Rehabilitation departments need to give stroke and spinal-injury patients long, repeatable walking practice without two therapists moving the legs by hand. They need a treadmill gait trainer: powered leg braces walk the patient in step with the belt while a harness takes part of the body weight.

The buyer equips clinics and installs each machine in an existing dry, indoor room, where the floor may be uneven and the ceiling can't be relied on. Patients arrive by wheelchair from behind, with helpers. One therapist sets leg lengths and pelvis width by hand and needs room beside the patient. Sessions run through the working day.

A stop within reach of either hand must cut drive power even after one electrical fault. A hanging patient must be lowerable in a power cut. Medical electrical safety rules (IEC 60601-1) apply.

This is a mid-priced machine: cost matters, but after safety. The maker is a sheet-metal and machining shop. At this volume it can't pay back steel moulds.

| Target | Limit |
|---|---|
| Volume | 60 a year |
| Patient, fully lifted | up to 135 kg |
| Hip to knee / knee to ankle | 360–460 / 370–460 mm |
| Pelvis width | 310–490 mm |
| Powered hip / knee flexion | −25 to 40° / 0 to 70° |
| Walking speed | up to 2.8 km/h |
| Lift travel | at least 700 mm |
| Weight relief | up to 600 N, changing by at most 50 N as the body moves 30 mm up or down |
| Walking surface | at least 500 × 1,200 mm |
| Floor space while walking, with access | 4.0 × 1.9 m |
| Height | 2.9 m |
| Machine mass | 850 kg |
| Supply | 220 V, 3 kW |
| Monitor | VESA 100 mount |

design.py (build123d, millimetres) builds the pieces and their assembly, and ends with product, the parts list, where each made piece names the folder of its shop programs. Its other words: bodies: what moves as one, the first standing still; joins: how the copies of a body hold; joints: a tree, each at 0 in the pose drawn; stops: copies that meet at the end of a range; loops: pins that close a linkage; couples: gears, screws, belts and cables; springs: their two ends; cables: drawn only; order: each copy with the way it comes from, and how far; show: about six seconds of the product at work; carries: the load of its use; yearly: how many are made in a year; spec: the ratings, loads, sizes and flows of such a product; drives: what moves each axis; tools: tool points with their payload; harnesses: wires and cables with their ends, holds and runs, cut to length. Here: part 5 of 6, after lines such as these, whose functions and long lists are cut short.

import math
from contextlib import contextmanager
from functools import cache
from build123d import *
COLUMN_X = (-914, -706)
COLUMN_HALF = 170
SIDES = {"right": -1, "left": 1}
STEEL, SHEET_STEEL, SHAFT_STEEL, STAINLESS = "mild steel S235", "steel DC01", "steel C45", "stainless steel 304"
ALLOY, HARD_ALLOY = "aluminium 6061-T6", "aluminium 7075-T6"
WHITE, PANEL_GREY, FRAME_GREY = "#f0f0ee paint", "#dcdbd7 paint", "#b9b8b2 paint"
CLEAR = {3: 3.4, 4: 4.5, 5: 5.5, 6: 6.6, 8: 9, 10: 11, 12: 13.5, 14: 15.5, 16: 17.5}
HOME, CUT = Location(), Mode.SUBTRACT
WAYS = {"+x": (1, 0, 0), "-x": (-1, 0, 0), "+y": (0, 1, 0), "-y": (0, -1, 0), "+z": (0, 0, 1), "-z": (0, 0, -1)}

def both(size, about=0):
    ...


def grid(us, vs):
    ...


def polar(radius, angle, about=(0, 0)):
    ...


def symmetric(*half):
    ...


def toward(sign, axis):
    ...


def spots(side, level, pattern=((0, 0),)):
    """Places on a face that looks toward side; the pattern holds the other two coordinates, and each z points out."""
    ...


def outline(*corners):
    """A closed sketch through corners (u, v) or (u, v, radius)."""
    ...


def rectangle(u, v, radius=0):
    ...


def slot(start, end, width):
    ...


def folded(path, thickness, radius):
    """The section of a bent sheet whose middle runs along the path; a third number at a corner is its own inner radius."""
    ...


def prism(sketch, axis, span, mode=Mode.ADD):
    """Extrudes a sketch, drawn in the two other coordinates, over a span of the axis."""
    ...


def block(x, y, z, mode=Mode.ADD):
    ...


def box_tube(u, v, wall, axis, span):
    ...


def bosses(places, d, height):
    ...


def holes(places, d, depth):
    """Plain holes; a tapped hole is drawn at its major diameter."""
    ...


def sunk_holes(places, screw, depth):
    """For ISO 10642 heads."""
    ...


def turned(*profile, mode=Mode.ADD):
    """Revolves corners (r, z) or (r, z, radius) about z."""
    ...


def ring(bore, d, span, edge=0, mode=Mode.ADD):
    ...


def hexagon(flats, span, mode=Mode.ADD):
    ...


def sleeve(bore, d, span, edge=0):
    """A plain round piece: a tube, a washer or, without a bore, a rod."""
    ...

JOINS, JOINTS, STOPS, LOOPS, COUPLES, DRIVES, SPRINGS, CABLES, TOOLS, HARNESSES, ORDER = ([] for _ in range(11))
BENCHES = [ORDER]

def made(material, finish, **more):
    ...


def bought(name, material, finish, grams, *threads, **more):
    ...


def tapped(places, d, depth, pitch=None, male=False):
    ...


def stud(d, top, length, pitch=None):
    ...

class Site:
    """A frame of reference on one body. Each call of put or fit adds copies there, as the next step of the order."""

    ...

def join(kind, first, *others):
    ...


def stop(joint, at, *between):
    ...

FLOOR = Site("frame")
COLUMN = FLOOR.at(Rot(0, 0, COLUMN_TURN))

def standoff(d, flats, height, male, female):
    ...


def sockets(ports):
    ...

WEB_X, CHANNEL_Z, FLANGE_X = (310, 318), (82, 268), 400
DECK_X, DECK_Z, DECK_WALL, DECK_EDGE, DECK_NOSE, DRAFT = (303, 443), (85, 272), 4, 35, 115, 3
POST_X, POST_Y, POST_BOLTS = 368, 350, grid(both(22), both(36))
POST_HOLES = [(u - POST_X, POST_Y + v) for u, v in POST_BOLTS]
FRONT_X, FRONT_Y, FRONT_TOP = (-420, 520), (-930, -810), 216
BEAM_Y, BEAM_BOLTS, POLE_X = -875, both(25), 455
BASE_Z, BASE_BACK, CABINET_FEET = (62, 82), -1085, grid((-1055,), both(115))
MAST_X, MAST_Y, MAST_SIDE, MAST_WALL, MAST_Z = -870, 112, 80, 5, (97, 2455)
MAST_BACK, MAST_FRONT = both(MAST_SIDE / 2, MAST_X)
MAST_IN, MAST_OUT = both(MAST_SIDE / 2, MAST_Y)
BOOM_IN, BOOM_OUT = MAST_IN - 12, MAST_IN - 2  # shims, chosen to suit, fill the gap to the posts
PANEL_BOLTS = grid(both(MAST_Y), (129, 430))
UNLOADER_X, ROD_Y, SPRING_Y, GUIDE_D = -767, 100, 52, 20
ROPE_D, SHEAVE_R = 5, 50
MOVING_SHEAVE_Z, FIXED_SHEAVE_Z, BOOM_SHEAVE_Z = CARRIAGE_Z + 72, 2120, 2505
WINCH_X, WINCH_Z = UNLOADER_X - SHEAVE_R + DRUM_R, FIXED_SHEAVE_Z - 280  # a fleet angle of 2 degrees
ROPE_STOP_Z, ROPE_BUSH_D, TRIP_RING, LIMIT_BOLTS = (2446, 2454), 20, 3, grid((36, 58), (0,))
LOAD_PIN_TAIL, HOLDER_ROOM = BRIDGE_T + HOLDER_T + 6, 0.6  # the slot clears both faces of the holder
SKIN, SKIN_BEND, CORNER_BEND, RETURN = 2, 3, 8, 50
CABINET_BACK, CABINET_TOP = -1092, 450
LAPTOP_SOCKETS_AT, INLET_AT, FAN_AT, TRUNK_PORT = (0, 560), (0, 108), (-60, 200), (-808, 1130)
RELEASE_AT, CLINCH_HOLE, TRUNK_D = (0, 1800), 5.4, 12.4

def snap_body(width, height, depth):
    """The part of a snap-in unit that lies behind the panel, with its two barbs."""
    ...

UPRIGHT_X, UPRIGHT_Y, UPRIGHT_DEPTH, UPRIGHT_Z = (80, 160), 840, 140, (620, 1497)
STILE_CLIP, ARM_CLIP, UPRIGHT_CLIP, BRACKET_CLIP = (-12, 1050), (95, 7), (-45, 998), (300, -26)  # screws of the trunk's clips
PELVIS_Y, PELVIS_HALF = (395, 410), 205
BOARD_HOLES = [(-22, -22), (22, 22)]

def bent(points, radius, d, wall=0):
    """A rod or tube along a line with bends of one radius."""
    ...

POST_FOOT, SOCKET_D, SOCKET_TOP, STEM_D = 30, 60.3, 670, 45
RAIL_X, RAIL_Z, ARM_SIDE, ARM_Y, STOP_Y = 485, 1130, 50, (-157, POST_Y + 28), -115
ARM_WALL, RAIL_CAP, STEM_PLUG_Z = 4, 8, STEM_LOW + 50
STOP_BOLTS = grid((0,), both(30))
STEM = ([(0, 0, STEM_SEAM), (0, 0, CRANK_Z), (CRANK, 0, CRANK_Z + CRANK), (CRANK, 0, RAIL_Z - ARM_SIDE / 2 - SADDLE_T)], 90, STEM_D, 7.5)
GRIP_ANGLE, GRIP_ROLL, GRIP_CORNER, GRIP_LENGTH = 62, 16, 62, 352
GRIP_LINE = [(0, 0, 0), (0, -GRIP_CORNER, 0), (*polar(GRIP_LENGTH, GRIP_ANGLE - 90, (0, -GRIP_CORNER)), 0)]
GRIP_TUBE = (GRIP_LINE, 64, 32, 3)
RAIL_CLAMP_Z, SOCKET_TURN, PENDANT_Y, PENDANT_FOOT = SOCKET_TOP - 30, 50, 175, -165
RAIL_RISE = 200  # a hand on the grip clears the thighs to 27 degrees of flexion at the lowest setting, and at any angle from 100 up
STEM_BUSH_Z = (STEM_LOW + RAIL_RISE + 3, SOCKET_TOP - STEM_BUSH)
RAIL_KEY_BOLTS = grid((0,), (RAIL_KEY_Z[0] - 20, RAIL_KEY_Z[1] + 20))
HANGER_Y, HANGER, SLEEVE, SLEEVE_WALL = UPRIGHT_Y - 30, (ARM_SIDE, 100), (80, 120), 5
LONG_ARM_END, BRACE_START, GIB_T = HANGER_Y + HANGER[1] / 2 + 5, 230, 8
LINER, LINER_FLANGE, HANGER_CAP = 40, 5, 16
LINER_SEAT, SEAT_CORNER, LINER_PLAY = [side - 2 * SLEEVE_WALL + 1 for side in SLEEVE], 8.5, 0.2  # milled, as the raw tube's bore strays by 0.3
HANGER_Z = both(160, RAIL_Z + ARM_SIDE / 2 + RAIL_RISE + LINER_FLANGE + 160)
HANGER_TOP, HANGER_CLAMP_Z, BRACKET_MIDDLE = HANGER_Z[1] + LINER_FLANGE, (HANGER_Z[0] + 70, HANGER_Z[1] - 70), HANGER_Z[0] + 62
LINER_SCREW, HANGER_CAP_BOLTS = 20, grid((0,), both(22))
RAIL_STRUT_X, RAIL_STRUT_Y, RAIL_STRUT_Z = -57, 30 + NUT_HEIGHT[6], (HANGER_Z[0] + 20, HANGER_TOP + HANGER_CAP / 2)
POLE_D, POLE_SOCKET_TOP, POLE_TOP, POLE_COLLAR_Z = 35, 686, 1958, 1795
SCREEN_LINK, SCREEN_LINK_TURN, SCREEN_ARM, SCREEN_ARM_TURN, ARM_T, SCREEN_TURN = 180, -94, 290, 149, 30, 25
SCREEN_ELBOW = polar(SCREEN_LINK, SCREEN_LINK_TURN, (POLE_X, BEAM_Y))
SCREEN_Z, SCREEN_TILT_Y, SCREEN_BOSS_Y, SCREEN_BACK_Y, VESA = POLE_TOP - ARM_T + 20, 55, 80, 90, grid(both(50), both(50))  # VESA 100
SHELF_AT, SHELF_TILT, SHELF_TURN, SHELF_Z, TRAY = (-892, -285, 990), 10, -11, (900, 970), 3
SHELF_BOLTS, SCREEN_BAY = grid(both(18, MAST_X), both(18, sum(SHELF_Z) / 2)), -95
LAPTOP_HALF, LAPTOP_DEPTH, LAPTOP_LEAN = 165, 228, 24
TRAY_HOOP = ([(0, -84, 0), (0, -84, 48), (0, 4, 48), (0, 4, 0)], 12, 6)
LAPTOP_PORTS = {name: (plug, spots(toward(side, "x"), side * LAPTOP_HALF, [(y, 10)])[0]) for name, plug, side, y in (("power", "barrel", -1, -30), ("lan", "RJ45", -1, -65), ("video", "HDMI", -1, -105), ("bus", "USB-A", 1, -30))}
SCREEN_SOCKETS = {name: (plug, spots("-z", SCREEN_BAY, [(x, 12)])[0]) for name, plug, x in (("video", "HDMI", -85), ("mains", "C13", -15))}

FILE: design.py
@made(STEEL, WHITE)
def make_rail_sleeve():
    width, depth = SLEEVE
    with BuildPart() as guide:
        box_tube(width, depth, SLEEVE_WALL, "z", HANGER_Z)
        for end in HANGER_Z:
            prism(rectangle(*(both(side / 2) for side in LINER_SEAT), SEAT_CORNER), "z", both(LINER + 1, end), CUT)
        holes(spots("+x", width / 2, grid((0,), HANGER_CLAMP_Z)), CLEAR[8], SLEEVE_WALL)
        holes(spots("-x", -width / 2, [(0, BRACKET_MIDDLE)]), 6, SLEEVE_WALL)  # vent
        holes(spots("+y", depth / 2, grid((0,), (HANGER_Z[0] + LINER_SCREW, HANGER_Z[1] - LINER_SCREW))), 5, depth)
    return guide.part


@made(STEEL, WHITE)
def make_rail_bracket():
    with BuildPart() as bracket:
        box_tube(60, 120, 5, "x", (UPRIGHT_X[1], RAIL_X - SLEEVE[0] / 2))
        holes(spots("+y", 30, [BRACKET_CLIP]), 4, 5)
        holes(spots("+y", 30, [(RAIL_X + RAIL_STRUT_X, RAIL_STRUT_Z[0] - BRACKET_MIDDLE)]), CLEAR[6], 5)
    return bracket.part


@made(STAINLESS, "#c9cbce paint")
def make_rail_cap():
    with BuildPart() as cap:
        prism(rectangle(both(ARM_SIDE / 2 - 1), both(ARM_SIDE / 2 - 1), 8), "z", (0, RAIL_CAP))
        Hole(5)  # vent and cable way
    return cap.part


@made(STAINLESS, "stainless steel")
def make_grip_tube():
    return bent(*GRIP_TUBE)


@bought("foam rubber grip tube 32 x 42, cut to length", "foam", "#26272a rubber", 70)
def make_grip_sleeve():
    return bent(GRIP_LINE, GRIP_TUBE[1], 42, 5)


@bought("domed rubber plug for 32 x 3 tube, head 42", "rubber", "#26272a rubber", 12)
def make_grip_plug():
    with BuildPart() as plug:
        turned((0, -16), (12, -16), (13.3, -14), (13.3, 0), (21, 0), (21, 10, 8), (0, 10))
    return plug.part


@bought("rubber cable bung for a 30 bore, cable 4", "rubber", "black rubber", 15)
def make_stem_plug():
    return sleeve(4.4, STEM_D - 2 * STEM[3] + 0.6, (0, 14), 1)


@bought("rubber cable bung for a 10 bore, cable 4", "rubber", "black rubber", 1)
def make_arm_plug():
    return sleeve(4.4, 10.5, (0, RAIL_CAP), 1)


PALM_BUTTON = "emergency stop palm button in a box 85 x 85, 2 NC, 24 V 3 A"
BOX_SEAM = outline(*symmetric((43, 0), (43, 36), (29, 36, 8), (17, 28, 8)))  # the seam rises toward the corners


def stop_box_form():
    """All that lies under the seam."""
    with BuildPart() as form:
        for axis in "xy":
            prism(BOX_SEAM, axis, both(43), Mode.INTERSECT if axis == "y" else Mode.ADD)
    return form.part


@bought(PALM_BUTTON, "PC", "black plastic", 130)
def make_stop_box_base():
    under = stop_box_form()
    with BuildPart() as base:
        prism(rectangle(both(42), both(42), 8), "z", (0, 50))
        add(under, mode=Mode.INTERSECT)
        prism(rectangle(both(39), both(39), 5), "z", (3, 50), CUT)
        block((16, 39), both(16), (3, 27))  # contact block
        holes(spots("+z", 3), 20, 3)
        holes(spots("+z", 3, STOP_BOLTS), CLEAR[4], 3)
    return base.part


@bought(PALM_BUTTON, "PC", "#e8b013 plastic", 90)
def make_stop_box_lid():
    under = stop_box_form()
    with BuildPart() as lid:
        prism(rectangle(both(42), both(42), 8), "z", (28, 50))
        fillet(lid.edges().group_by(Axis.Z)[-1], 5)
        ring(0, 72, (50, 60))
        prism(rectangle(both(39), both(39), 5), "z", (28, 44), CUT)
        add(under, mode=CUT)
        holes(spots("+z", 50, grid(both(32), both(32))), 7, 4)  # wells of the lid's screws
    return lid.part


@bought(PALM_BUTTON, "PC", "#d8202a plastic", 80)
def make_stop_mushroom():
    with BuildPart() as head:
        turned((0, 60), (44, 60), (44, 100, 35), (0, 100))
    return head.part


@bought("hand pendant, four keys, 24 V, with hook and coiled lead", "ABS", "#b4c0cc plastic", 160)
def make_pendant():
    with BuildPart() as pendant:
        prism(outline((-38, -36, 5), (-38, -140, 15), (-16, PENDANT_FOOT, 6), (-4, PENDANT_FOOT, 6), (18, -140, 15), (18, -36, 8)), "y", both(11))
        prism(outline((-30, -40), (-25.5, -40), (-25.5, 25), (25.5, 25), (25.5, 16), (28.5, 16), (28.5, 28, 2), (-30, 28, 2)), "y", both(8))
        bosses(spots("-y", -11, grid((-22, 2), (-62, -90))), 16, 1)
    return pendant.part


@made(STEEL, WHITE)
def make_pole_socket():
    with BuildPart() as socket:
        ring(POLE_D + 1, 60, (FRONT_TOP + POST_FOOT, POLE_SOCKET_TOP))
        holes(spots("+y", 30, grid((0,), (POLE_SOCKET_TOP - 30, POLE_SOCKET_TOP - 300))), 8, 16)
    return socket.part


@made(STAINLESS, "chrome")
def make_screen_pole():
    return sleeve(POLE_D - 8, POLE_D, (FRONT_TOP + POST_FOOT, POLE_TOP))


@bought("flat tube plug for 35 x 4 tube", "ABS", "#c9cbce plastic", 6)
def make_pole_plug():
    with BuildPart() as plug:
        turned((0, -12), (12.5, -12), (13.45, -11), (13.45, 0), (19, 0), (19, 3, 2), (0, 3))
    return plug.part


@bought("cable collar for a 35 mm pole, with knob", "aluminium", "aluminium", 180, tapped(spots("+x", 28), 8, 10))
def make_pole_collar():
    with BuildPart() as collar:
        ring(POLE_D, 56, both(25), 5)
        bosses(spots("-x", -24), 22, 22)
        holes(spots("+x", 28), 8, 14)
    return collar.part


@made(ALLOY, "aluminium")
def make_screen_arm():
    with BuildPart() as arm:
        prism(slot((0, 0), (SCREEN_ARM, 0), 48), "z", (0, ARM_T))
        prism(rectangle((35, SCREEN_ARM - 35), both(16), 10), "z", (0, ARM_T - 8), CUT)
        holes(spots("+z", ARM_T, [(0, 0), (SCREEN_ARM, 0)]), CLEAR[10], ARM_T)
    return arm.part


@bought("self-adhesive cable duct 20 x 10 with lid, cut to length", "PVC", "#8d9096 plastic", 16)
def make_arm_duct():
    with BuildPart() as duct:
        box_tube(20, 10, 1, "x", (45, SCREEN_ARM - 45))
    return duct.part


@bought("domed cover cap 46 x 12, self-adhesive", "ABS", "#c9cbce plastic", 8)
def make_knuckle_cap():
    with BuildPart() as cap:
        turned((0, 0), (23, 0), (18, 12, 14), (0, 12))
    return cap.part


@made(ALLOY, "aluminium")
def make_screen_link():
    with BuildPart() as link:
        prism(slot((0, 0), (SCREEN_LINK, 0), 58), "z", (0, ARM_T))
        holes(spots("+z", ARM_T), POLE_D + 0.2, ARM_T)
        holes(spots("+z", ARM_T, [(SCREEN_LINK, 0)]), 10, ARM_T)
        holes(spots("-x", -29, [(0, ARM_T / 2)]), 8, 14)
    return link.part


@made(ALLOY, "aluminium")
def make_screen_knuckle():
    with BuildPart() as knuckle:
        prism(outline((-24, -24, 22), (24, -24, 22), (24, 30, 5), (0, 30, 7), (0, SCREEN_TILT_Y + 18, 2), (-24, SCREEN_TILT_Y + 18, 6)), "z", both(20))
        holes(spots("+z", 20), 10, 40)
        holes(spots("-x", -24, [(SCREEN_TILT_Y, 0)]), CLEAR[8], 24)
    return knuckle.part

@made(ALLOY, "aluminium")
def make_screen_lug():
    with BuildPart() as lug:
        prism(outline((SCREEN_TILT_Y - 17, -20, 16), (SCREEN_BOSS_Y, -20), (SCREEN_BOSS_Y, 20), (SCREEN_TILT_Y - 17, 20, 16)), "x", (0, 20))
        holes(spots("+x", 20, [(SCREEN_TILT_Y, 0)]), 8, 20)
        holes(spots("+y", SCREEN_BOSS_Y, grid((10,), both(11))), 6, 14)
    return lug.part


@made(ALLOY, "aluminium")
def make_vesa_plate():
    with BuildPart() as plate:
        prism(rectangle(both(59), both(59), 8), "y", (SCREEN_BACK_Y - 6, SCREEN_BACK_Y))
        for half, rise in ((44, 2), (32, 0)):
            prism(rectangle(both(half), both(half), 6), "y", (SCREEN_BOSS_Y + rise, SCREEN_BACK_Y))
        holes(spots("+y", SCREEN_BACK_Y, VESA), CLEAR[4], 6)
        sunk_holes(spots("+y", SCREEN_BACK_Y, grid((10,), both(11))), 6, SCREEN_BACK_Y - SCREEN_BOSS_Y)
    return plate.part


@bought("24 inch monitor, 220 V 25 W, VESA 100", "ABS", "#232426 plastic", 3300, tapped(spots("-y", 0, VESA), 4, 10))
def make_screen():
    with BuildPart() as screen:
        with BuildSketch(Plane.XZ):
            with Locations((0, -45)):
                RectangleRounded(400, 260, 20)
        with BuildSketch(Plane.XZ.offset(-26)):
            with Locations((0, -20)):
                RectangleRounded(570, 332, 6)
        loft()
        prism(rectangle(both(285), both(166, -20), 6), "y", (26, 38))
        block(both(275), (37, 38), (-168, 138), CUT)
        block(both(150), (-1, 24), (-190, SCREEN_BAY), CUT)  # socket bay
        prism(rectangle(both(65), both(65), 8) - rectangle(both(60), both(60), 6), "y", (-1, 4), CUT)  # recess round the mounting face
        prism(slot((-10, -78), (10, -78), 10), "y", (-1, 2), CUT)  # release button of the stand
        block((285, 291), (22, 38), (-174, -118))  # key strip
        sockets(SCREEN_SOCKETS)
        holes(spots("-y", 0, VESA), 4, 10)
    return screen.part


@made(STEEL, FRAME_GREY)
def make_shelf_pad():
    with BuildPart() as pad:
        block(both(28, MAST_X), (SKIN - COLUMN_HALF, -MAST_OUT), SHELF_Z)
        holes(spots("+y", -MAST_OUT, SHELF_BOLTS), 6, 16)
    return pad.part


def tray_frame():
    return Pos(*SHELF_AT) * Rot(SHELF_TILT, 0, 0) * Rot(0, 0, SHELF_TURN)


@made(STEEL, PANEL_GREY)
def make_shelf_bracket():
    tilt, wall = math.radians(SHELF_TILT), -COLUMN_HALF - 3
    top = [(y, SHELF_AT[2] + (y - SHELF_AT[1]) * math.tan(tilt) - (TRAY + 3) / math.cos(tilt)) for y in (wall, -425)]
    with BuildPart() as bracket:
        prism(folded([(wall, SHELF_Z[0]), *top], 6, 8), "x", both(48, MAST_X))
        holes(spots("+y", -COLUMN_HALF, SHELF_BOLTS), CLEAR[6], 6)
    return bracket.part


@made(STEEL, "#55565a paint")
def make_laptop_tray():
    front, back = -LAPTOP_DEPTH - 5, 17
    with BuildPart() as tray:
        prism(folded([(front, 16), (front, -TRAY / 2), (back, -TRAY / 2), (back, 18)], TRAY, SKIN_BEND), "x", both(LAPTOP_HALF + 8))
        prism(outline((LAPTOP_HALF, front + 8), (LAPTOP_HALF + 150, front + 8, 10), (LAPTOP_HALF + 150, -60, 10), (LAPTOP_HALF, -60)), "z", (-TRAY, 0))  # mouse wing
    return tray.part


@made(STEEL, "#55565a paint")
def make_tray_hoop():  # a pair keeps the laptop from sliding off sideways
    return bent(*TRAY_HOOP)


@bought("14 inch laptop computer, 19 V 65 W", "ABS", "#34363a plastic", 1800)
def make_laptop():
    with BuildPart() as laptop:
        prism(rectangle(both(LAPTOP_HALF), (-LAPTOP_DEPTH, 0), 6), "z", (0, 20))
        block(both(142), (-135, -28), (18.5, 20), CUT)
        with Locations((0, -81.5, 19)):
            with GridLocations(20, 21, 14, 5):
                Box(17, 18, 2)
        block(both(50), (-212, -150), (19.4, 20), CUT)
        sockets(LAPTOP_PORTS)
        with Locations(Pos(0, -7, 16) * Rot(-LAPTOP_LEAN, 0, 0)):
            Box(2 * LAPTOP_HALF, 7, LAPTOP_DEPTH, align=(Align.CENTER, Align.CENTER, Align.MIN))
            with Locations((0, -3.5, 120)):
                Box(308, 1.2, 184, mode=CUT)
    return laptop.part


def fit_rail_arm(body, side, piece, back, support):
    """Arm, grip and the base of the stop box; returns the arm's rear cap."""
    rail = FLOOR.at(Pos(side * RAIL_X, 0, RAIL_Z), body)
    grip = rail.at(Pos(0, ARM_Y[0] - RAIL_CAP, 0) * Rot(0, -GRIP_ROLL if side < 0 else 180 + GRIP_ROLL, 0))
    arm = rail.put(piece, toward(-side, "z"))
    caps = rail.fit("Rail cap", spots("-y", ARM_Y[0])) + rail.fit("Rail cap", spots("+y", back))
    join("weld", arm, support, *caps)
    core = join("weld", grip.put("Grip tube", "-y"), caps[0])
    BENCHES[-1].append({"put": [join("glue", grip.add("Grip sleeve"), core)], "along": core})
    join("press", core, *grip.fit("Grip plug", [Plane(GRIP_LINE[2], z_dir=Vector(GRIP_LINE[2]) - Vector(GRIP_LINE[1])).location]))
    button = rail.at(Pos(0, STOP_Y, ARM_SIDE / 2))
    button.put("Stop box base")
    button.screws("Button", 4, 8, spots("+z", 3, STOP_BOLTS))
    return caps[1]


def fit_right_handrail():
    outward = FLOOR.at(Pos(-POST_X, POST_Y, 0) * Rot(0, 0, 180))
    facing, back = outward.at(Rot(0, 0, SOCKET_TURN)), outward.at(spots("-y", 0)[0])
    FLOOR.fit("Post spacer", spots("+z", CHANNEL_Z[1], POST_HOLES))
    with FLOOR.group("rail post", "+z", 30):
        foot = outward.put("Post foot", at=Pos(0, 0, DECK_Z[1]))
        socket = join("weld", outward.put("Rail socket"), foot, *facing.fit("Nut M8", spots("+x", SOCKET_D / 2, [(0, RAIL_CLAMP_Z)])))
        for z in STEM_BUSH_Z:
            join("press", socket, outward.put("Stem bush", "+z", SOCKET_TOP - z + 10, Pos(0, 0, z)))
    for hole in POST_HOLES:
        FLOOR.screws("Sunk", 8, 35, spots("+z", DECK_Z[1] + 20, [hole]))
    stem = outward.joint("right rail", "slide", "right handrail", (0, 0, STEM_BUSH_Z[1]), range=(0, RAIL_RISE))
    with FLOOR.group(stem.body, "+z", 380):
        tube = stem.put("Stem slide")
        crank = join("weld", stem.put("Rail stem"), tube)
        saddle = FLOOR.at(body=stem.body).put("Rail saddle", at=Pos(-RAIL_X, POST_Y, RAIL_Z - ARM_SIDE / 2))
        fit_rail_arm(stem.body, -1, "Rail arm", ARM_Y[1], join("weld", saddle, crank))
        join("press", tube, stem.put("Stem plug", "-z", 80, Pos(0, 0, STEM_PLUG_Z)))
    (lever,) = facing.fit("Rail lever", [spots("+x", STEM_D / 2 + 20, [(0, RAIL_CLAMP_Z)])[0] * Rot(0, 0, -90)], 20)
    JOINTS[-1]["holds_by"] = [lever, tube]
    stop("right rail", 0, tube, foot)
    stop("right rail", RAIL_RISE, tube, back.put("Rail key", travel=20))
    back.screws("Button", 5, 10, spots("+z", SOCKET_D / 2 + 5, RAIL_KEY_BOLTS))


def fit_left_handrail():
    gate = FLOOR.at(Pos(RAIL_X, HANGER_Y, 0), "gate")
    liners = []
    for side, z in zip((-1, 1), HANGER_Z):
        if side > 0:
            gib = gate.put("Rail gib", travel=300)
        liners += gate.fit("Sleeve liner", spots(toward(side, "z"), z), 50)
        for face in (-1, 1):
            gate.screws("Button", 5, 8, spots(toward(face, "y"), face * SLEEVE[1] / 2, [(0, z - side * LINER_SCREW)]))
    hanger = gate.joint("left rail", "slide", "left handrail", (0, 0, HANGER_Z[0]), range=(0, RAIL_RISE))
    with FLOOR.group(hanger.body, "-z", 350):
        tube = join("weld", hanger.put("Rail hanger"), hanger.put("Hanger plug"))
        join("press", fit_rail_arm(hanger.body, 1, "Long rail arm", LONG_ARM_END, tube), *hanger.fit("Arm plug", spots("+y", LONG_ARM_END - HANGER_Y, [(0, RAIL_Z)])))
        under = FLOOR.at(Pos(RAIL_X, 0, RAIL_Z - ARM_SIDE), hanger.body)
        join("weld", under.put("Rail brace", "-z"), "Long rail arm-1", *under.fit("Rail cap", spots("-y", BRACE_START)), *under.fit("Rail cap", spots("+y", LONG_ARM_END)))
    gate.fit("Rail lever", [place * Rot(0, 0, 90) for place in spots("+x", HANGER[0] / 2 + GIB_T + 20, grid((0,), HANGER_CLAMP_Z))], 20)
    JOINTS[-1]["holds_by"] = [gib, tube]
    stop("left rail", 0, hanger.put("Hanger cap", at=Pos(0, 0, HANGER_TOP)), liners[1])
    stop("left rail", RAIL_RISE, "Long rail arm-1", liners[0])
    hanger.screws("Cap", 6, 25, spots("+z", HANGER_TOP + HANGER_CAP, HANGER_CAP_BOLTS))
    strut = hanger.at(spots("-z", RAIL_STRUT_Z[1], [(RAIL_STRUT_X, RAIL_STRUT_Y + 5)])[0])
    _, rod = strut.unit("Rail spring tube", "Rail spring rod", "gate", "-y")
    SPRINGS.append({"copy": rod, "from": [hanger.body, strut.point(0, 0, 50)], "to": ["gate", strut.point(0, 0, RAIL_STRUT_Z[1] - RAIL_STRUT_Z[0])]})
    for site, z in zip((gate, hanger), RAIL_STRUT_Z):
        site.fit("Trunnion screw", spots("+y", RAIL_STRUT_Y, [(RAIL_STRUT_X, z)]))


def close_stop_boxes():
    for name, side in SIDES.items():
        button = FLOOR.at(Pos(side * RAIL_X, STOP_Y, RAIL_Z + ARM_SIDE / 2), f"{name} handrail")
        button.step([button.add("Stop box lid"), button.add("Stop mushroom")])


SCREEN = FLOOR.at(Pos(*polar(SCREEN_ARM, SCREEN_ARM_TURN, SCREEN_ELBOW), SCREEN_Z) * Rot(0, 0, SCREEN_TURN))


def fit_screen_and_laptop():
    pole = FLOOR.at(Pos(POLE_X, BEAM_Y, 0))
    with FLOOR.group("pole socket"):
        join("weld", pole.put("Post foot", at=Pos(0, 0, FRONT_TOP) * Rot(0, 0, 90)), pole.put("Pole socket"))
    pole.at(Rot(0, 0, 90)).screws("Sunk", 8, 30, spots("+z", FRONT_TOP + 20, POST_BOLTS))
    tube = pole.put("Screen pole", "+z", 460)
    pole.screws("Set", 8, 12, spots("+y", POLE_D / 2 + 12, grid((0,), (POLE_SOCKET_TOP - 30, POLE_SOCKET_TOP - 300))))
    pole.put("Pole collar", "+z", 210, Pos(0, 0, POLE_COLLAR_Z))
    pole.screws("Set", 8, 10, spots("+x", POLE_D / 2 + 10, [(0, POLE_COLLAR_Z)]))
    link = pole.at(Pos(0, 0, POLE_TOP - ARM_T) * Rot(0, 0, SCREEN_LINK_TURN))
    link.put("Screen link")
    link.screws("Set", 8, 12, spots("-x", -POLE_D / 2 - 12, [(0, ARM_T / 2)]))
    join("glue", tube, pole.put("Pole plug", at=Pos(0, 0, POLE_TOP)))
    arm = FLOOR.at(Pos(*SCREEN_ELBOW, POLE_TOP - 2 * ARM_T) * Rot(0, 0, SCREEN_ARM_TURN))
    join("glue", arm.put("Screen arm", "-z"), arm.put("Arm duct", "-z", at=Pos(0, 14, -5)))
    arm.screws("Cap", 10, 55, spots("-z", 0))
    join("glue", SCREEN.put("Screen knuckle"), SCREEN.put("Knuckle cap", at=Pos(0, 0, 20)))
    SCREEN.screws("Cap", 10, 55, spots("-z", POLE_TOP - 2 * ARM_T - SCREEN_Z))
    with SCREEN.group("screen", "+y", 60):
        SCREEN.put("Screen lug")
        SCREEN.put("Vesa plate", "+y")
        SCREEN.screws("Sunk", 6, 20, spots("+y", SCREEN_BACK_Y, grid((10,), both(11))))
        SCREEN.put("Screen", "+y", at=Pos(0, SCREEN_BACK_Y, 0))
        SCREEN.screws("Cap", 4, 12, spots("-y", SCREEN_BACK_Y - 6, VESA))
    SCREEN.screws("Cap", 8, 40, spots("-x", -24, [(SCREEN_TILT_Y, 0)]))
    with COLUMN.group("shelf", "-y"):
        tray = join("weld", COLUMN.put("Laptop tray", at=tray_frame()), COLUMN.put("Shelf bracket", "-z"))
        join("weld", tray, *COLUMN.at(tray_frame()).put_all("Tray hoop", [Pos(x, 0, 0) for x in both(LAPTOP_HALF + 4.5)]))
    COLUMN.screws("Cap", 6, 20, spots("-y", -COLUMN_HALF - 6, SHELF_BOLTS))
    join("rests", COLUMN.put("Laptop", at=tray_frame()), tray)
    join("rests", FLOOR.at(body="right handrail").put("Pendant", [(0, 0, 10), (-70, 0, 0)], at=Pos(-RAIL_X, PENDANT_Y, RAIL_Z)), "Rail arm-1")


# ---------------------------------------------------------------- Electrics, all
BOARD_T, BOARD_POST, PANEL_T = 1.6, 8, 4
PANEL = COLUMN.at(Plane((MAST_BACK - BOARD_POST - PANEL_T, 0, 0), WAYS["-y"], WAYS["-x"]).location)  # x to the near side, y up, z out of the plate
PELVIC_PANEL = Site("pelvis", Plane((0, PELVIS_Y[1], 0), WAYS["-x"], WAYS["+y"]).location)
UNITS = {"Belt servo drive": (70, 120, 125), "Power supply": (110, 120, 125), "Logic supply": (40, 120, 110), "Servo drive": (28, 64, 82), "Motion controller": (44, 120, 110)}
MAINS_PLUG = "pluggable 5.08 3"
UNIT_PLUGS = {"Belt servo drive": {"mains": (MAINS_PLUG, -15, 45), "bus": ("JST XH 8", -18, 80), "motor": ("Mega-Fit 2x2", 20, 104), "feedback": ("Micro-Fit 2x3", 20, 76)},
              "Power supply": {"mains": (MAINS_PLUG, -30, 70), "out": ("Mini-Fit 2x2", 30, 70)},
              "Logic supply": {"mains": (MAINS_PLUG, 0, 62), "out": ("Mini-Fit 2x1", 0, 95), "laptop": ("JST VH 2", 0, 25)},
              "Motion controller": {"bus": ("JST XH 10", 0, 92), "lan": ("RJ45", 0, 50)},
              "Servo drive": {"bus": ("Mini-Fit 2x3", 0, 64), "axis": ("Mini-Fit 2x9", 0, 26)}}
# An axis has one plug: 1-3 phases, 4-7 encoder, 8-9 brake, 10-13 the sensors' own supply, return and two signals, 14-15 limit switch.
# One of the cavities 16 to 18 holds a coding peg, and only its own drive lacks that pin.
AXIS_CODES = {"hip": 16, "knee": 17, "hoist": 18, "unloader": 16}
CABINET_UNITS = {"belt": ("Belt servo drive", (10, 208)), "48 V": ("Power supply", (105, 208)), "24 V": ("Logic supply", (-142, 208)),
                 "controller": ("Motion controller", (-97, 208)), "hoist": ("Servo drive", (-146, 394)), "unloader": ("Servo drive", (-84, 394))}
LEG_DRIVES = {"right hip": (170, 1240), "right knee": (128, 1240), "left hip": (-170, 1240), "left knee": (-128, 1240)}
STOP_BOARD, STOP_BOARD_AT = (220, 96), (48, 389)
PELVIC_BOARD, PELVIC_BOARD_AT = (190, 80), (0, 1232)
JOINT_BOARD, JOINT_BOARD_T = (52, 52), 0.8  # thin, as the angle sensor reads the magnet through it
PANEL_OUTLINE = [(-162, 122, 5), (-72, 122, 5), (-72, 334, 12), (68, 334, 12), (68, 286, 12), (-28, 286, 8), (-28, 122, 5), (162, 122, 5), (162, 440, 5), (-162, 440, 5)]
TRANSFORMER_AT, TRANSFORMER_BOLTS = (-770, -30), grid((-770,), both(118, -30))
STARTER_AT = (-1022, -75)
STARTER_BOLTS = grid(STARTER_AT[:1], both(41, STARTER_AT[1]))
EARTHS = {"Mains": ((-985, 70), "-y"), "Cover": ((-1012, 75), "-x"), "Cabinet side": ((-990, 142), "-x"), "Near panel": ((-990, -142), "-x"),
          "Plate": ((-990, -85), "+x"), "Plinth": ((-690, -125), "+y"), "Scale panel": ((-680, -80), "+y"), "Far panel": ((-700, -45), "+y")}  # studs on the base, and their lugs' way
EARTH_STUDS, LUG_SEAT = [at for at, _ in EARTHS.values()], 5
COVER_STUD, SIDE_STUD, FAR_STUD, SCALE_STUD, BACK_STUD, PLATE_STUDS = (85, 190), (-1064, 195), (-780, 360), (75, 330), (-35, 520), [(55, 132), (22, 405)]
DRIVE_BOX_Z, DRIVE_BOX_DEPTH, DRIVE_BOX_SCREWS = (1172, 1298), 88, grid(both(140), (1318,))
WIRED = {}  # harness ends, by the unit that has them
BARE = {}  # the steps after which mast and channels get their tie mounts

# The boards' sockets: plug, place, and the net of each pin.
NODE, DRIVE_BUS = "+24F GND CANH CANL", "+48{} GND +24{} {} CANH CANL".format
TRUNK = "+48W +48W GND GND +24F WALK CANH CANL"
HEADERS = {
    "Stop board": {"48 V": ("Mini-Fit 2x2", (88, 24), "+48V +48V GND GND"), "24 V": ("Mini-Fit 2x1", (-88, -26), "+24V GND"),
                   "trunk": ("Mini-Fit 2x8", (-50, 26), f"{TRUNK} LOOP1 STOP1 LOOP2 STOP2 +24F GND GATE1 GATE2"),
                   "hoist": ("Mini-Fit 2x3", (-86.1, 28), DRIVE_BUS("H", "B", "STO")), "unloader": ("Mini-Fit 2x3", (-86.1, 4), DRIVE_BUS("U", "B", "STO")),
                   "controller": ("JST XH 10", (-64, -30), f"{NODE} STO WALK GATE1 KNOB SLIDE RETURN"), "belt": ("JST XH 8", (-33, -30), "+24B GND CANH CANL WALK GND WALK2 GND"),
                   "stop": ("Micro-Fit 2x2", (-10, -28), "KEY LOOP1 KEY LOOP2"),
                   "column": ("Micro-Fit 2x12", (36, -28), f"{NODE} {NODE} {NODE} +24F KEY CHARGE START +24F GND KNOB RETURN +24F GND SLIDE RETURN"),
                   "fan": ("JST XH 2", (88, -30), "+24F GND")},
    "Pelvic board": {"trunk": ("Mini-Fit 2x4", (0, -14), TRUNK),
                     **{f"{name} drive": ("Mini-Fit 2x3", (x, 16), DRIVE_BUS(f"L{k}", "F", "WALK")) for k, (name, x) in enumerate(zip(LEG_DRIVES, (72, 42, -72, -42)), 1)}},
    "Joint board": {"sensors": ("JST GH 4", (22, 7), "+5V GND ANGLE FORCE"), "cell": ("JST GH 5", (22, -9), "+5V GND CELLP CELLN GND")},
}


def unit_holes(piece, at=(0, 0)):
    return grid(at[:1], both(UNITS[piece][1] / 2 + 6, at[1]))


def unit_sockets(piece):
    side = -1 if piece == "Servo drive" else 1
    return {name: (plug, spots(toward(side, "y"), side * UNITS[piece][1] / 2, [at])[0] * Rot(0, 0, 90 * (name == "axis"))) for name, (plug, *at) in UNIT_PLUGS[piece].items()}


def board_holes(size, at=(0, 0)):
    return grid((*both(size[0] / 2 - 5, at[0]), at[0]), both(size[1] / 2 - 5, at[1]))


PELVIC_BOARD_POSTS = board_holes(PELVIC_BOARD, PELVIC_BOARD_AT)
PELVIS_CLIPS = {"trunk": (12, 1095)} | {name: (x - 11, 1100) for name, (x, _) in LEG_DRIVES.items()}
PELVIS_M4 = [p for at in LEG_DRIVES.values() for p in unit_holes("Servo drive", at)] + DRIVE_BOX_SCREWS + [(-x, z) for x, z in PELVIS_CLIPS.values()]


def panel_unit(piece):
    """A cased unit that stands on its mounting flange, with cooling slots in its face."""
    width, height, depth = UNITS[piece]
    with BuildPart() as unit:
        block(both(width / 2), both(height / 2), (0, depth))
        prism(rectangle(both(width / 2), both(height / 2 + 12), 3), "z", (0, 2))
        holes(spots("+z", 2, unit_holes(piece)), CLEAR[4], 2)
        with Locations((0, 0, depth)):
            with GridLocations(0, 8, 1, height // 8 - 2):
                Box(width - 10, 3, 4, mode=CUT)
        sockets(unit_sockets(piece))
    return unit.part


@bought("servo drive 220 V 1.5 kW with braking resistor, CAN, brake output and two-channel safe stop 1", "aluminium", "#3b3d42 plastic", 1500)
def make_belt_servo_drive():
    return panel_unit("Belt servo drive")


@bought("enclosed power supply 48 V 20 A with braking chopper", "aluminium", "aluminium", 2400)
def make_power_supply():
    return panel_unit("Power supply")


@bought("enclosed power supply 24 V 7.5 A", "aluminium", "aluminium", 600)
def make_logic_supply():
    return panel_unit("Logic supply")


@bought("servo drive 48 V, 10 A, 30 A peak, with CAN, brake output, dynamic brake, safe torque off, limit input, and two analogue inputs with isolated 5 V", "aluminium", "#27456e paint", 260)
def make_servo_drive():
    return panel_unit("Servo drive")


@bought("fanless computer with CAN motion card, 24 V 15 W", "aluminium", "#3b3d42 paint", 700)
def make_motion_controller():
    return panel_unit("Motion controller")


@bought("toroidal isolating transformer 220 V, 3 kVA, on a foot, with thermal fuse", "steel", "#1e1f22 plastic", 22000)
def make_transformer():
    with BuildPart() as unit:
        prism(rectangle(both(14), both(130), 5), "z", (0, 5))
        block(both(14), both(60), (5, 50))
        with Locations((0, 0, 132)):
            Cylinder(108, 96, rotation=(0, 90, 0))
        fillet(unit.edges().filter_by(GeomType.CIRCLE).filter_by(lambda e: abs(abs(e.arc_center.X) - 48) < 0.1), 16)
        holes(spots("+z", 5, grid((0,), both(118))), CLEAR[8], 5)
    return unit.part


@bought("transformer soft starter 220 V 16 A: 22 ohm resistor with thermal fuse, bridged by a relay after 0.3 s", "PC", "#3b3d42 plastic", 160)
def make_soft_starter():
    with BuildPart() as unit:
        prism(rectangle(both(20), both(35), 2), "z", (0, 36))
        prism(rectangle(both(20), both(47), 3), "z", (0, 2))
        holes(spots("+z", 2, [(0, y - STARTER_AT[1]) for _, y in STARTER_BOLTS]), CLEAR[4], 2)
    return unit.part


def earthing_post(shank, length):
    with BuildPart() as piece:
        ring(0, shank, (-length, 0))
        ring(0, 5, (0, 13))
        for level in (0, LUG_SEAT + 1):
            ring(0, 10, (level, level + 1))
            hexagon(8, (level + 1, level + LUG_SEAT))
    return piece.part


@bought("earth stud M5 with serrated lock washers and nut", "brass", "nickel", 6, stud(5, 0, 8))
def make_earth_stud():
    return earthing_post(5, 8)


@bought("self-clinching earth stud M5 with serrated lock washers and nut", "steel", "zinc steel", 5)
def make_panel_earth_stud():
    return earthing_post(5.06, SKIN)


INLET_PORT = {"cord": ("C19", Pos(-10, 0, 3))}


@bought("snap-in mains inlet C20 with filter and two-pole breaker, 250 V 13 A", "PA6", "black plastic", 160)
def make_mains_inlet():
    with BuildPart() as inlet:
        prism(rectangle(both(34), both(19), 3), "z", (0, 3))
        snap_body(60, 32, 42)
        sockets(INLET_PORT)
        block((14, 28), both(10), (3, 7))
    return inlet.part


PANEL_PORTS = {"power": ("barrel", Pos(-22, 6, 3)), "lan": ("RJ45", Pos(20, 6, 3)), "inner lan": ("RJ45", spots("-y", -19.9, [(0, -15)])[0])}


@bought("snap-in socket panel: laptop supply 24 to 19 V, Ethernet", "ABS", "black plastic", 110)
def make_laptop_sockets():
    with BuildPart() as panel:
        prism(rectangle(both(44), both(24), 3), "z", (0, 3))
        snap_body(80, 40, 24)
        sockets(PANEL_PORTS)
    return panel.part


@bought("fan 80 x 25, 24 V 2 W", "PBT-GF30", "black plastic", 85, tapped(spots("-z", 0, grid(both(35.75), both(35.75))), 4, 25))
def make_fan():
    with BuildPart() as fan:
        prism(rectangle(both(40), both(40), 4), "z", (0, 25))
        Hole(38)
        ring(0, 34, (0, 24))
        with Locations((0, 0, 12)):
            with PolarLocations(27, 7):
                Box(23, 18, 1.5, rotation=(40, 0, 0))
        holes(spots("-z", 0, grid(both(35.75), both(35.75))), 4, 25)
    return fan.part


@made("galvanised steel DX51D", "zinc steel")
def make_electrical_plate():
    with BuildPart() as plate:
        prism(outline(*PANEL_OUTLINE), "z", (-PANEL_T, 0))
        holes(spots("+z", 0, PANEL_BOLTS), CLEAR[4], PANEL_T)
        holes(spots("+z", 0, PLATE_STUDS), 5, PANEL_T)
        holes(spots("+z", 0, [p for unit in CABINET_UNITS.values() for p in unit_holes(*unit)]), 4, PANEL_T)
        holes(spots("+z", 0, board_holes(STOP_BOARD, STOP_BOARD_AT)), 3, PANEL_T)
    return plate.part


@made(SHEET_STEEL, WHITE)
def make_drive_box():
    low, top = DRIVE_BOX_Z
    with BuildPart() as box:
        prism(folded([(top + 32, 1), (top, 1), (top, DRIVE_BOX_DEPTH), (top - 8, DRIVE_BOX_DEPTH)], SKIN, SKIN_BEND), "x", both(PELVIS_HALF - 7))
        prism(folded([(1 - PELVIS_HALF, 1), (1 - PELVIS_HALF, DRIVE_BOX_DEPTH), (PELVIS_HALF - 1, DRIVE_BOX_DEPTH), (PELVIS_HALF - 1, 1)], SKIN, SKIN_BEND), "y", (low, top - 6))
        holes(spots("+z", SKIN, DRIVE_BOX_SCREWS), CLEAR[4], SKIN)
    return box.part


@bought("hexagon standoff M3 x 8, male and female", "brass", "nickel", 2, stud(3, 0, 6), tapped(spots("+z", BOARD_POST), 3, 6))
def make_board_post():
    return standoff(3, 5.5, BOARD_POST, 6, 6)


def bare_board(size, pattern, thickness=BOARD_T):
    with BuildPart() as board:
        prism(rectangle(both(size[0] / 2), both(size[1] / 2), 3), "z", (0, thickness))
        holes(spots("+z", thickness, pattern), 3.2, thickness)
    return board.part


@made("FR4", "green")
def make_joint_board():
    return bare_board(JOINT_BOARD, BOARD_HOLES, JOINT_BOARD_T)


@made("FR4", "green")
def make_stop_board():
    return bare_board(STOP_BOARD, board_holes(STOP_BOARD))


@made("FR4", "green")
def make_pelvic_board():
    return bare_board(PELVIC_BOARD, board_holes(PELVIC_BOARD))


def fit_unit(site, piece, at):
    """Returns the harness ends that plug into the unit."""
    seat = site.at(Pos(*at))
    unit = seat.put(piece)
    seat.screws("Button", 4, 6, spots("+z", 2, unit_holes(piece)))
    return plugs(unit, seat, unit_sockets(piece))


def fit_board(site, piece, size, at):
    site.fit("Board post", spots("+z", 0, board_holes(size, at)))
    site.put(piece, at=Pos(*at, BOARD_POST))
    site.screws("Button", 3, 6, spots("+z", BOARD_POST + BOARD_T, board_holes(size, at)))


def fit_cabinet():
    COLUMN.put("Transformer", [(0, 0, 18), (0, -320, 0)], at=Pos(*TRANSFORMER_AT, MAST_Z[0]))
    COLUMN.screws("Cap", 8, 16, spots("+z", MAST_Z[0] + 5, TRANSFORMER_BOLTS))
    COLUMN.fit("Earth stud", spots("+z", BASE_Z[1], EARTH_STUDS))
    COLUMN.fit("Soft starter", spots("+z", BASE_Z[1], [STARTER_AT]))
    COLUMN.screws("Button", 4, 8, spots("+z", BASE_Z[1] + 2, STARTER_BOLTS))
    COLUMN.fit("Cover post", spots("-x", MAST_BACK, PANEL_BOLTS))
    with PANEL.group("electrical plate"):
        PANEL.put("Electrical plate")
        places = spots("-z", -PANEL_T, PLATE_STUDS)
        WIRED["plate"] = [lug(copy, PANEL.at(place), way) for copy, place, way in zip(PANEL.fit("Earth stud", places), places, (PANEL.way("-x"), WAYS["+z"]))]
    PANEL.screws("Button", 4, 8, spots("+z", 0, PANEL_BOLTS))
    WIRED["units"] = {name: fit_unit(PANEL, *unit) for name, unit in CABINET_UNITS.items()}
    fit_board(PANEL, "Stop board", STOP_BOARD, STOP_BOARD_AT)
    wire_cabinet()


def fit_pelvic_electrics():
    WIRED["units"] |= {name: fit_unit(PELVIC_PANEL, "Servo drive", at) for name, at in LEG_DRIVES.items()}
    fit_board(PELVIC_PANEL, "Pelvic board", PELVIC_BOARD, PELVIC_BOARD_AT)


def fit_drive_box():
    PELVIC_PANEL.put("Drive box", [(0, 0, 8), (0, -14, 0), (0, 0, 80), (-430, 0, 0)])
    PELVIC_PANEL.screws("Button", 4, 8, spots("+z", SKIN, DRIVE_BOX_SCREWS))


# ---------------------------------------------------------------- Wiring
# Rails   220 V, 13 A: inlet and breaker -> soft starter (14 A peak) -> isolating transformer -> belt drive (7 A), 48 V supply, 24 V supply.
#         The base, the electrical plate and each panel round the 220 V parts have an earth lead. Only the belt motor's plug is a Mega-Fit.
#         48 V, 20 A: 15 A fuse and the stop relays (+48M) -> hoist and unloader drives; then the gate relays (+48W) -> trunk -> the four leg drives.
#         Each drive has a 10 A fuse of its own, AWG16 leads and high-current contacts; the controller keeps their sum under 15 A.
#         24 V, 7.5 A: laptop supply (3 A); 2.5 A fuse (+24F, 1.8 A drawn): controller, leg drives' logic, relays, sensors, display, pendant and fan;
#         3 A fuse (+24B, 1.7 A drawn): hoist and unloader drives' logic, and the three brakes.
#         5 V: each drive feeds its own joint board or load pin, isolated from its power ground.
# Stops   The key switch and the two palm buttons open two channels (STOP1, STOP2). Each drops a self-holding, force-guided stop relay,
#         and either relay cuts the 48 V and every drive's STO input. The gate switch's two outputs (GATE1, GATE2) hold a second such pair,
#         which cuts the legs' 48 V and the STO inputs of legs and belt (WALK, WALK2); the hoist works with the gate open.
#         A pair picks up again only on a turn of the key to start, and only if both its relays have dropped, so a welded contact is found.
#         Either of its inputs makes the belt drive ramp down, take its torque off and drop the motor's spring brake.
# Limits  The hoist's travel ends by the swivel's height, from the winch's absolute encoder and twice the carriage's travel; beyond it the
#         limit switch opens the drive's own limit input, which then only lowers. It stops on overload or slack rope by the load pin.
#         The controller holds hip flexion to 27 degrees until the therapist confirms that both handrails are raised by 100.
#         Given the leg lengths, it also stops the knee before the foot reaches the gate.
# Motors  Each has one harness from its drive: three phases, encoder and, on belt, hoist and unloader, the brake.
# Sensors Joint angle and load cell -> joint board -> that joint's harness and plug; the load pin and limit switch -> the hoist's harness and plug.
#         Distance sensor and knob -> column harness -> the controller. No analogue signal shares a return with a motor. Drives talk to the controller by CAN.
MOUNT_HEIGHT, CLIP_WALL, CLIP_TAB, CLIP_WIDTH = 5, 1.5, 1.6, 12
CLIP_BORES = {"Trunk clip": TRUNK_D, "Leg clip": 9.9, "Lead clip": 4.4}
COLOURS = {"+48": "red", "+24": "orange", "+5V": "red", "GND": "black", "0V": "black", "L": "brown", "N": "blue", "PE": "green-yellow", "CANH": "yellow", "CANL": "green"}
SPARE_COLOURS = ("white", "grey", "violet", "pink")
ALIKE = "label; plugs of one size carry the same nets on the same pins, so a swap does no harm"
BUS_CABLE, SIGNAL_CABLE = "4x0.25 screened twisted pair robot cable", "4x0.08 screened robot cable"
CELL_LEAD, CELL_LEAD_D = "4x0.05 screened robot cable", 3


@bought("self-adhesive cable tie mount 20 x 20", "PA6", "black plastic", 1)
def make_tie_mount():
    with BuildPart() as mount:
        prism(rectangle(both(10), both(10), 2), "z", (0, 1.5))
        block(both(5), both(3), (1.5, MOUNT_HEIGHT))
        block(both(3), both(3), (1.5, MOUNT_HEIGHT - 1.5), CUT)
    return mount.part


def clip_bore(piece):
    """Where the bundle passes, as (y, z) from the clip's screw."""
    r = CLIP_BORES[piece] / 2 + CLIP_WALL
    return r + 5, r


def p_clip(piece):
    (y, r), half = clip_bore(piece), CLIP_WIDTH / 2
    with BuildPart() as clip:
        prism(outline((-5, 0), (y + r, 0, r - 0.2), (y + r, 2 * r, r - 0.2), (y - r, 2 * r, r - 0.2), (y - r, CLIP_TAB), (-5, CLIP_TAB)), "x", both(half))
        holes(spots("+x", half, [(y, r)]), CLIP_BORES[piece], CLIP_WIDTH)
        holes(spots("+z", CLIP_TAB), CLEAR[4], CLIP_TAB)
    return clip.part


@bought("rubber-lined steel P-clip DIN 3016, 12 x 12", "steel", "black rubber", 6)
def make_trunk_clip():
    return p_clip("Trunk clip")


@bought("rubber-lined steel P-clip DIN 3016, 10 x 12", "steel", "black rubber", 5)
def make_leg_clip():
    return p_clip("Leg clip")


@bought("rubber-lined steel P-clip DIN 3016, 4 x 12", "steel", "black rubber", 3)
def make_lead_clip():
    return p_clip("Lead clip")


def lead(copy, site, at, out, by="lead", **more):
    return {"on": copy, "by": by, "at": site.point(*at), "out": site.way(out), **more}


def contacts(plug):
    return {"amps": 11} if plug.startswith("Mini-Fit") else {}  # Mini-Fit Plus high-current contacts


def plugs(copy, site, ports):
    return {name: lead(copy, site.at(place), (0, 0, 0), "+z", plug, row=site.at(place).way("+x"), keyed=ALIKE, **contacts(plug)) for name, (plug, place) in ports.items()}


def axis_plug(name):
    return WIRED["units"][name]["axis"] | {"keyed": f"coding peg in cavity {AXIS_CODES[name.split()[-1]]}"}


def header(board, name, **more):
    known = HEADERS[board.split("-")[0]]
    return {"board": board, "ref": f"J{list(known).index(name) + 1}", **contacts(known[name][0]), **more}


def nets_of(end):
    return list(HEADERS[end["board"].split("-")[0]].values())[int(end["ref"][1:]) - 1][2].split()


def stick_mount(site, on, at, side, along):
    """A tie mount stuck to a face that looks toward side: its seat and its copy."""
    seat = site.at(Plane(at, WAYS[along], WAYS[side]).location)
    return seat, join("glue", seat.put("Tie mount", "+z", 20), on)


class Loom:
    """One harness. In a run, words are ends and holds, numbers free lengths, and tuples points on the site given."""

    def __init__(self, name, after=None, **ends):
        self.ends, self.holds = ends, {}
        self.entry = {"name": name, "after": after or BENCHES[-1][-1]["put"][0], "ends": ends, "holds": self.holds, "runs": [], "wires": [], "cables": []}
        HARNESSES.append(self.entry)

    def hold(self, name, site, at, along, **how):
        self.holds[name] = {"at": site.point(*at), "along": site.way(along), **how}

    def tie(self, name, seat, mount, d):
        self.hold(name, seat, (0, 0, MOUNT_HEIGHT + d / 2), "+x", tie=mount)

    def mount(self, name, site, on, at, side, along, d):
        """A tie mount, and the tie round a bundle of diameter d."""
        seat, mount = stick_mount(site, on, at, side, along)
        if bare := [step for word, step in BARE.items() if word in on]:
            ORDER.insert(ORDER.index(bare[0]) + 1, ORDER.pop())
        else:
            self.entry["after"] = mount
        self.tie(name, seat, mount, d)

    def clip(self, name, site, piece, at, side, along, travel=90):
        """A P-clip, screwed at a point of a face that looks toward side."""
        seat = site.at(Plane(at, WAYS[along], WAYS[side]).location)
        self.hold(name, seat, (0, *clip_bore(piece)), "+x", by=seat.put(piece, "+z", 20))
        (self.entry["after"],) = seat.screws("Button", 4, 10, spots("+z", CLIP_TAB), travel)

    def run(self, site, *via, **cover):
        self.entry["runs"].append({"via": [site.point(*step) if isinstance(step, tuple) else step for step in via], **cover})
        return self

    def cores(self, first, second, nets):
        """first and second name an end and its first pin; nets is a string of names, or a count of pins on a board's socket."""
        (a, pin_a), (b, pin_b) = [(name, int(pin)) for name, pin in (end.split(".") for end in (first, second))]
        if isinstance(nets, int):
            named = [nets_of(self.ends[end])[pin - 1:pin - 1 + nets] for end, pin in ((a, pin_a), (b, pin_b)) if "board" in self.ends[end]]
            nets = " ".join(">".join(dict.fromkeys(pair)) for pair in zip(*named))
        colour = lambda k, net: COLOURS.get(net, COLOURS.get(net[:3], SPARE_COLOURS[k % 4]))
        return a, b, [(net, str(pin_a + k), str(pin_b + k), colour(k, net)) for k, net in enumerate(nets.split())]

    def wires(self, first, second, nets, size, amps):
        a, b, cores = self.cores(first, second, nets)
        self.entry["wires"] += [[net, f"{a}.{p}", f"{b}.{q}", f"{size} {colour}", amps] for net, p, q, colour in cores]
        return self

    def cable(self, first, second, nets, kind, amps, **size):
        a, b, cores = self.cores(first, second, nets)
        self.entry["cables"].append({"kind": kind, **size, "from": a, "to": b, "cores": [[*core, 0 if core[0] == "PE" else amps] for core in cores]})
        return self

    def ready(self, kind, d, amps):
        self.entry["cables"].append({"kind": kind, "d": d, "from": "a", "to": "b", "amps": amps})

    def drive_bus(self, logic):
        self.wires("a.1", "b.1", 2, "AWG16 silicone", 9).wires("a.3", "b.3", 2, "AWG22", logic).wires("a.5", "b.5", 2, "AWG24", 0.05)

    def servo(self):
        return self.wires("drive.1", "motor.1", "U V W", "AWG16 flex", 10).cable("drive.4", "motor.4", "+5V 0V DATA+ DATA-", SIGNAL_CABLE, 0.1)


def stop_board(name, **more):
    return header("Stop board-1", name, **more)


def lug(copy, seat, out):
    """A ring lug on the stud that stands on seat."""
    return {"on": copy, "by": "ring M5", "at": seat.point(0, 0, LUG_SEAT), "out": list(out), "row": seat.way("+z")}


def base_lug(name):
    at, out = EARTHS[name]
    return lug(f"Earth stud-{EARTH_STUDS.index(at) + 1}", COLUMN.at(Pos(*at, BASE_Z[1])), COLUMN.way(out))


def earth(name, end, *way, start=None):
    """A panel's earth lead; it is laid with the cabinet's wiring, and screwed on as the panel goes on."""
    Loom(f"{name} earth", WIRED["cabinet"], a=start or base_lug(name), b=end).run(COLUMN, "a", *way, "b").wires("a.1", "b.1", "PE", "2.5 mm2", 0)

def wire_cabinet():
    units, face = WIRED["units"], TRANSFORMER_AT[0] - 48
    WIRED["cabinet"] = BENCHES[-1][-1]["put"][0]
    earth("Plate", WIRED["plate"][0], 210, (-930, -70, 106), (-880, -50, 110), (-880, -15, 128))
    starter = {name: lead("Soft starter-1", COLUMN.at(Pos(*STARTER_AT, BASE_Z[1])), (20, y, 28), "+x", "ferrule", pitch=7.5, row=COLUMN.way("+y")) for name, y in (("line", 24), ("load", 2))}
    mains = Loom("Mains", **starter, inlet=lead("Mains inlet-1", COLUMN, (CABINET_BACK + 42, *INLET_AT), "+x", "spade 6.3", pitch=10, row=COLUMN.way("+y")),
                 primary=lead("Transformer-1", COLUMN, (face, -10, 155), "-x"), stud=base_lug("Mains"))
    mains.mount("tie", COLUMN, "Mast foot-1", (-915, 0, MAST_Z[0]), "+z", "+x", 7)
    mains.run(COLUMN, "inlet", 165, (-975, -8, 118), (-962, -35, 122), "line").run(COLUMN, "load", 125, (-965, -55, 106), "tie")
    mains.run(COLUMN, "inlet", 175, (-985, 30, 118), "tie", 120, (-865, -5, 135), "primary").run(COLUMN, "stud", 135, (-975, 15, 100), "tie")
    mains.wires("inlet.1", "line.1", "L N", "2.5 mm2 600 V", 13).wires("load.1", "primary.1", "L N", "2.5 mm2 600 V", 13)
    mains.wires("inlet.3", "stud.1", "PE", "2.5 mm2", 0).wires("stud.1", "primary.3", "PE", "2.5 mm2", 0)
    for name, y, amps, way in (("belt", 5, 7, (175, (-5, 308, 20))), ("48 V", -50, 5, (205, (55, 312, 30))), ("24 V", 18, 1, (270, (-45, 300, 15), (-110, 318, 58)))):
        feed = Loom(f"Mains to {name}", a=lead("Transformer-1", COLUMN, (face, y, 302), "-x"), b=units[name]["mains"])
        feed.run(PANEL, "a", *way, "b").cable("a.1", "b.1", "L N PE", "3x1.5 cable", amps)
    Loom("48 V", a=units["48 V"]["out"], b=stop_board("48 V")).run(PANEL, "a", 165, (136, 385, 72), "b", cover="ties").wires("a.1", "b.1", 4, "AWG16 silicone", 7.5)
    Loom("24 V", a=units["24 V"]["out"], b=stop_board("24 V")).run(PANEL, "a", 205, (-115, 325, 108), (-50, 355, 90), "b", cover="twisted").wires("a.1", "b.1", 2, "AWG18", 3.3)
    Loom("Controller bus", a=stop_board("controller"), b=units["controller"]["bus"]).run(PANEL, "a", 175, (-45, 335, 85), "b", cover="twisted").wires("a.1", "b.1", 10, "AWG24", 0.6)
    Loom("Belt bus", a=stop_board("belt"), b=units["belt"]["bus"]).run(PANEL, "a", 130, (6, 340, 65), "b", cover="twisted").wires("a.1", "b.1", 8, "AWG24", 0.6)
    for name, way in (("hoist", (330, (-115, 328, 95), (-58, 380, 108), (-40, 416, 75))), ("unloader", (205, (-66, 328, 66), (-45, 372, 68)))):
        Loom(f"{name.capitalize()} bus", a=stop_board(name, keyed=ALIKE), b=units[name]["bus"]).run(PANEL, "a", *way, "b", cover="twisted").drive_bus(0.55)
    fan = Loom("Fan", a=stop_board("fan"), b=lead("Fan-1", COLUMN, (CABINET_BACK + 15, FAN_AT[0] - 25, FAN_AT[1] + 40), "+z"))
    fan.run(PANEL, "a", 270, (130, 365, 95), (100, 330, 145), "b", cover="twisted").wires("a.1", "b.1", 2, "AWG24", 0.1)
    outlet = COLUMN.at(spots("-x", COLUMN_X[0], [LAPTOP_SOCKETS_AT])[0])
    feed = Loom("Laptop supply", a=units["24 V"]["laptop"], b=lead("Laptop sockets-1", outlet, (-22, -20, -15), "-y"))
    feed.run(PANEL, "a", 475, (-110, 298, 18), (-40, 322, -5), (-25, 400, -50), "b", cover="twisted").wires("a.1", "b.1", "+24V GND", "AWG18", 3)
    link = Loom("Ethernet", a=units["controller"]["lan"], b=plugs("Laptop sockets-1", outlet, PANEL_PORTS)["inner lan"])
    link.run(PANEL, "a", 490, (-62, 324, 40), (-15, 320, -10), (0, 390, -55), "b").ready("Cat6 patch cable", 4, 0.1)


def wire_column_motors():
    pin = lead("Load pin-1", COLUMN, (UNLOADER_X - SHEAVE_R - 10 - LOAD_PIN_TAIL, SHEAVE_R, FIXED_SHEAVE_Z), "-x")
    hoist = Loom("Hoist motor", drive=axis_plug("hoist") | {"fitted_in_place": True}, motor=WIRED["hoist"], pin=pin, limit=lead("Limit switch-1", COLUMN, (47, 12, ROPE_STOP_Z[1] + 6), "+y"))
    unloader = Loom("Unloader motor", drive=axis_plug("unloader"), motor=WIRED["unloader"])
    for k, z in enumerate((440, 860, 1280, 1700)):
        hoist.mount(f"t{k}", COLUMN, "Mast post-1", (-885, MAST_IN, z), "-y", "+z", 11)
    hoist.mount("winch", COLUMN, "Winch plate-1", (-875, MAST_IN - 10, WINCH_Z + 40), "-y", "+z", 7)
    hoist.mount("top", COLUMN, "Mast post-1", (-885, MAST_IN, 2030), "-y", "+z", 7)
    for k, (x, z, along) in enumerate(((-815, 2290, "+z"), (-520, 2447, "+x"), (-110, 2447, "+x"))):
        hoist.mount(f"boom {k}", COLUMN, "Boom plate-1", (x, BOOM_IN, z), "-y", along, 4)
    hoist.run(PANEL, "drive", 285, (-112, 312, 26), (-58, 304, 0), (-56, 345, -40), "t0", 422, "t1", 422, "t2", 422, "t3", cover="braid")
    hoist.run(COLUMN, "t3", 268, (-880, 30, WINCH_Z - 70), (-855, -32, WINCH_Z - 25), (-820, -50, WINCH_Z - 4), "motor", cover="braid")
    hoist.run(COLUMN, "t3", 183, "winch", 153, "top", cover="ties").run(COLUMN, "top", 112, (-890, 54, 2095), "pin")
    hoist.run(COLUMN, "top", 290, (-880, 30, 2150), (-830, 45, 2210), "boom 0", 375, (-760, 52, 2400), "boom 1", 412, "boom 2", 195, (-40, 50, 2460), (25, 48, 2464), "limit")
    unloader.mount("tie", COLUMN, "Mast post-1", (-858, MAST_IN, 400), "-y", "+z", 8)
    unloader.run(COLUMN, "drive", 210, (-935, 62, 312), (-885, 50, 312), "tie", 155, (-830, 32, 455), "motor", cover="braid")
    for loom in (hoist, unloader):
        loom.servo().wires("drive.8", "motor.8", "BRAKE+ BRAKE-", "AWG24", 0.4)
    hoist.cable("drive.10", "pin.1", "+5VA RETURN ROPE", "3x0.14 screened cable", 0.04).cable("drive.14", "limit.1", "LIMIT+ LIMIT-", "2x0.14 cable", 0.01)


def wire_pelvis():
    for name, (x, _) in LEG_DRIVES.items():
        side, reach = math.copysign(1, x), HEADERS["Pelvic board"][f"{name} drive"][1][0]
        bus = Loom(f"{name.capitalize()} bus", a=header("Pelvic board-1", f"{name} drive", keyed=ALIKE), b=WIRED["units"][name]["bus"])
        way = (205, (side * 135, 1160, 68), (side * 90, 1195, 70)) if "hip" in name else (165, (side * 106, 1176, 58), (side * 66, 1200, 58))
        bus.run(PELVIC_PANEL, "b", *way, (reach, 1240, 58), "a", cover="twisted").drive_bus(0.15)


def palm_button(name):
    k, side = list(SIDES).index(name) + 1, SIDES[name]
    return lead(f"Stop box base-{k}", FLOOR, (side * RAIL_X + 16, STOP_Y, RAIL_Z + ARM_SIDE / 2 + 20), "-x", "screw", pitch=4, row=WAYS["+y"])
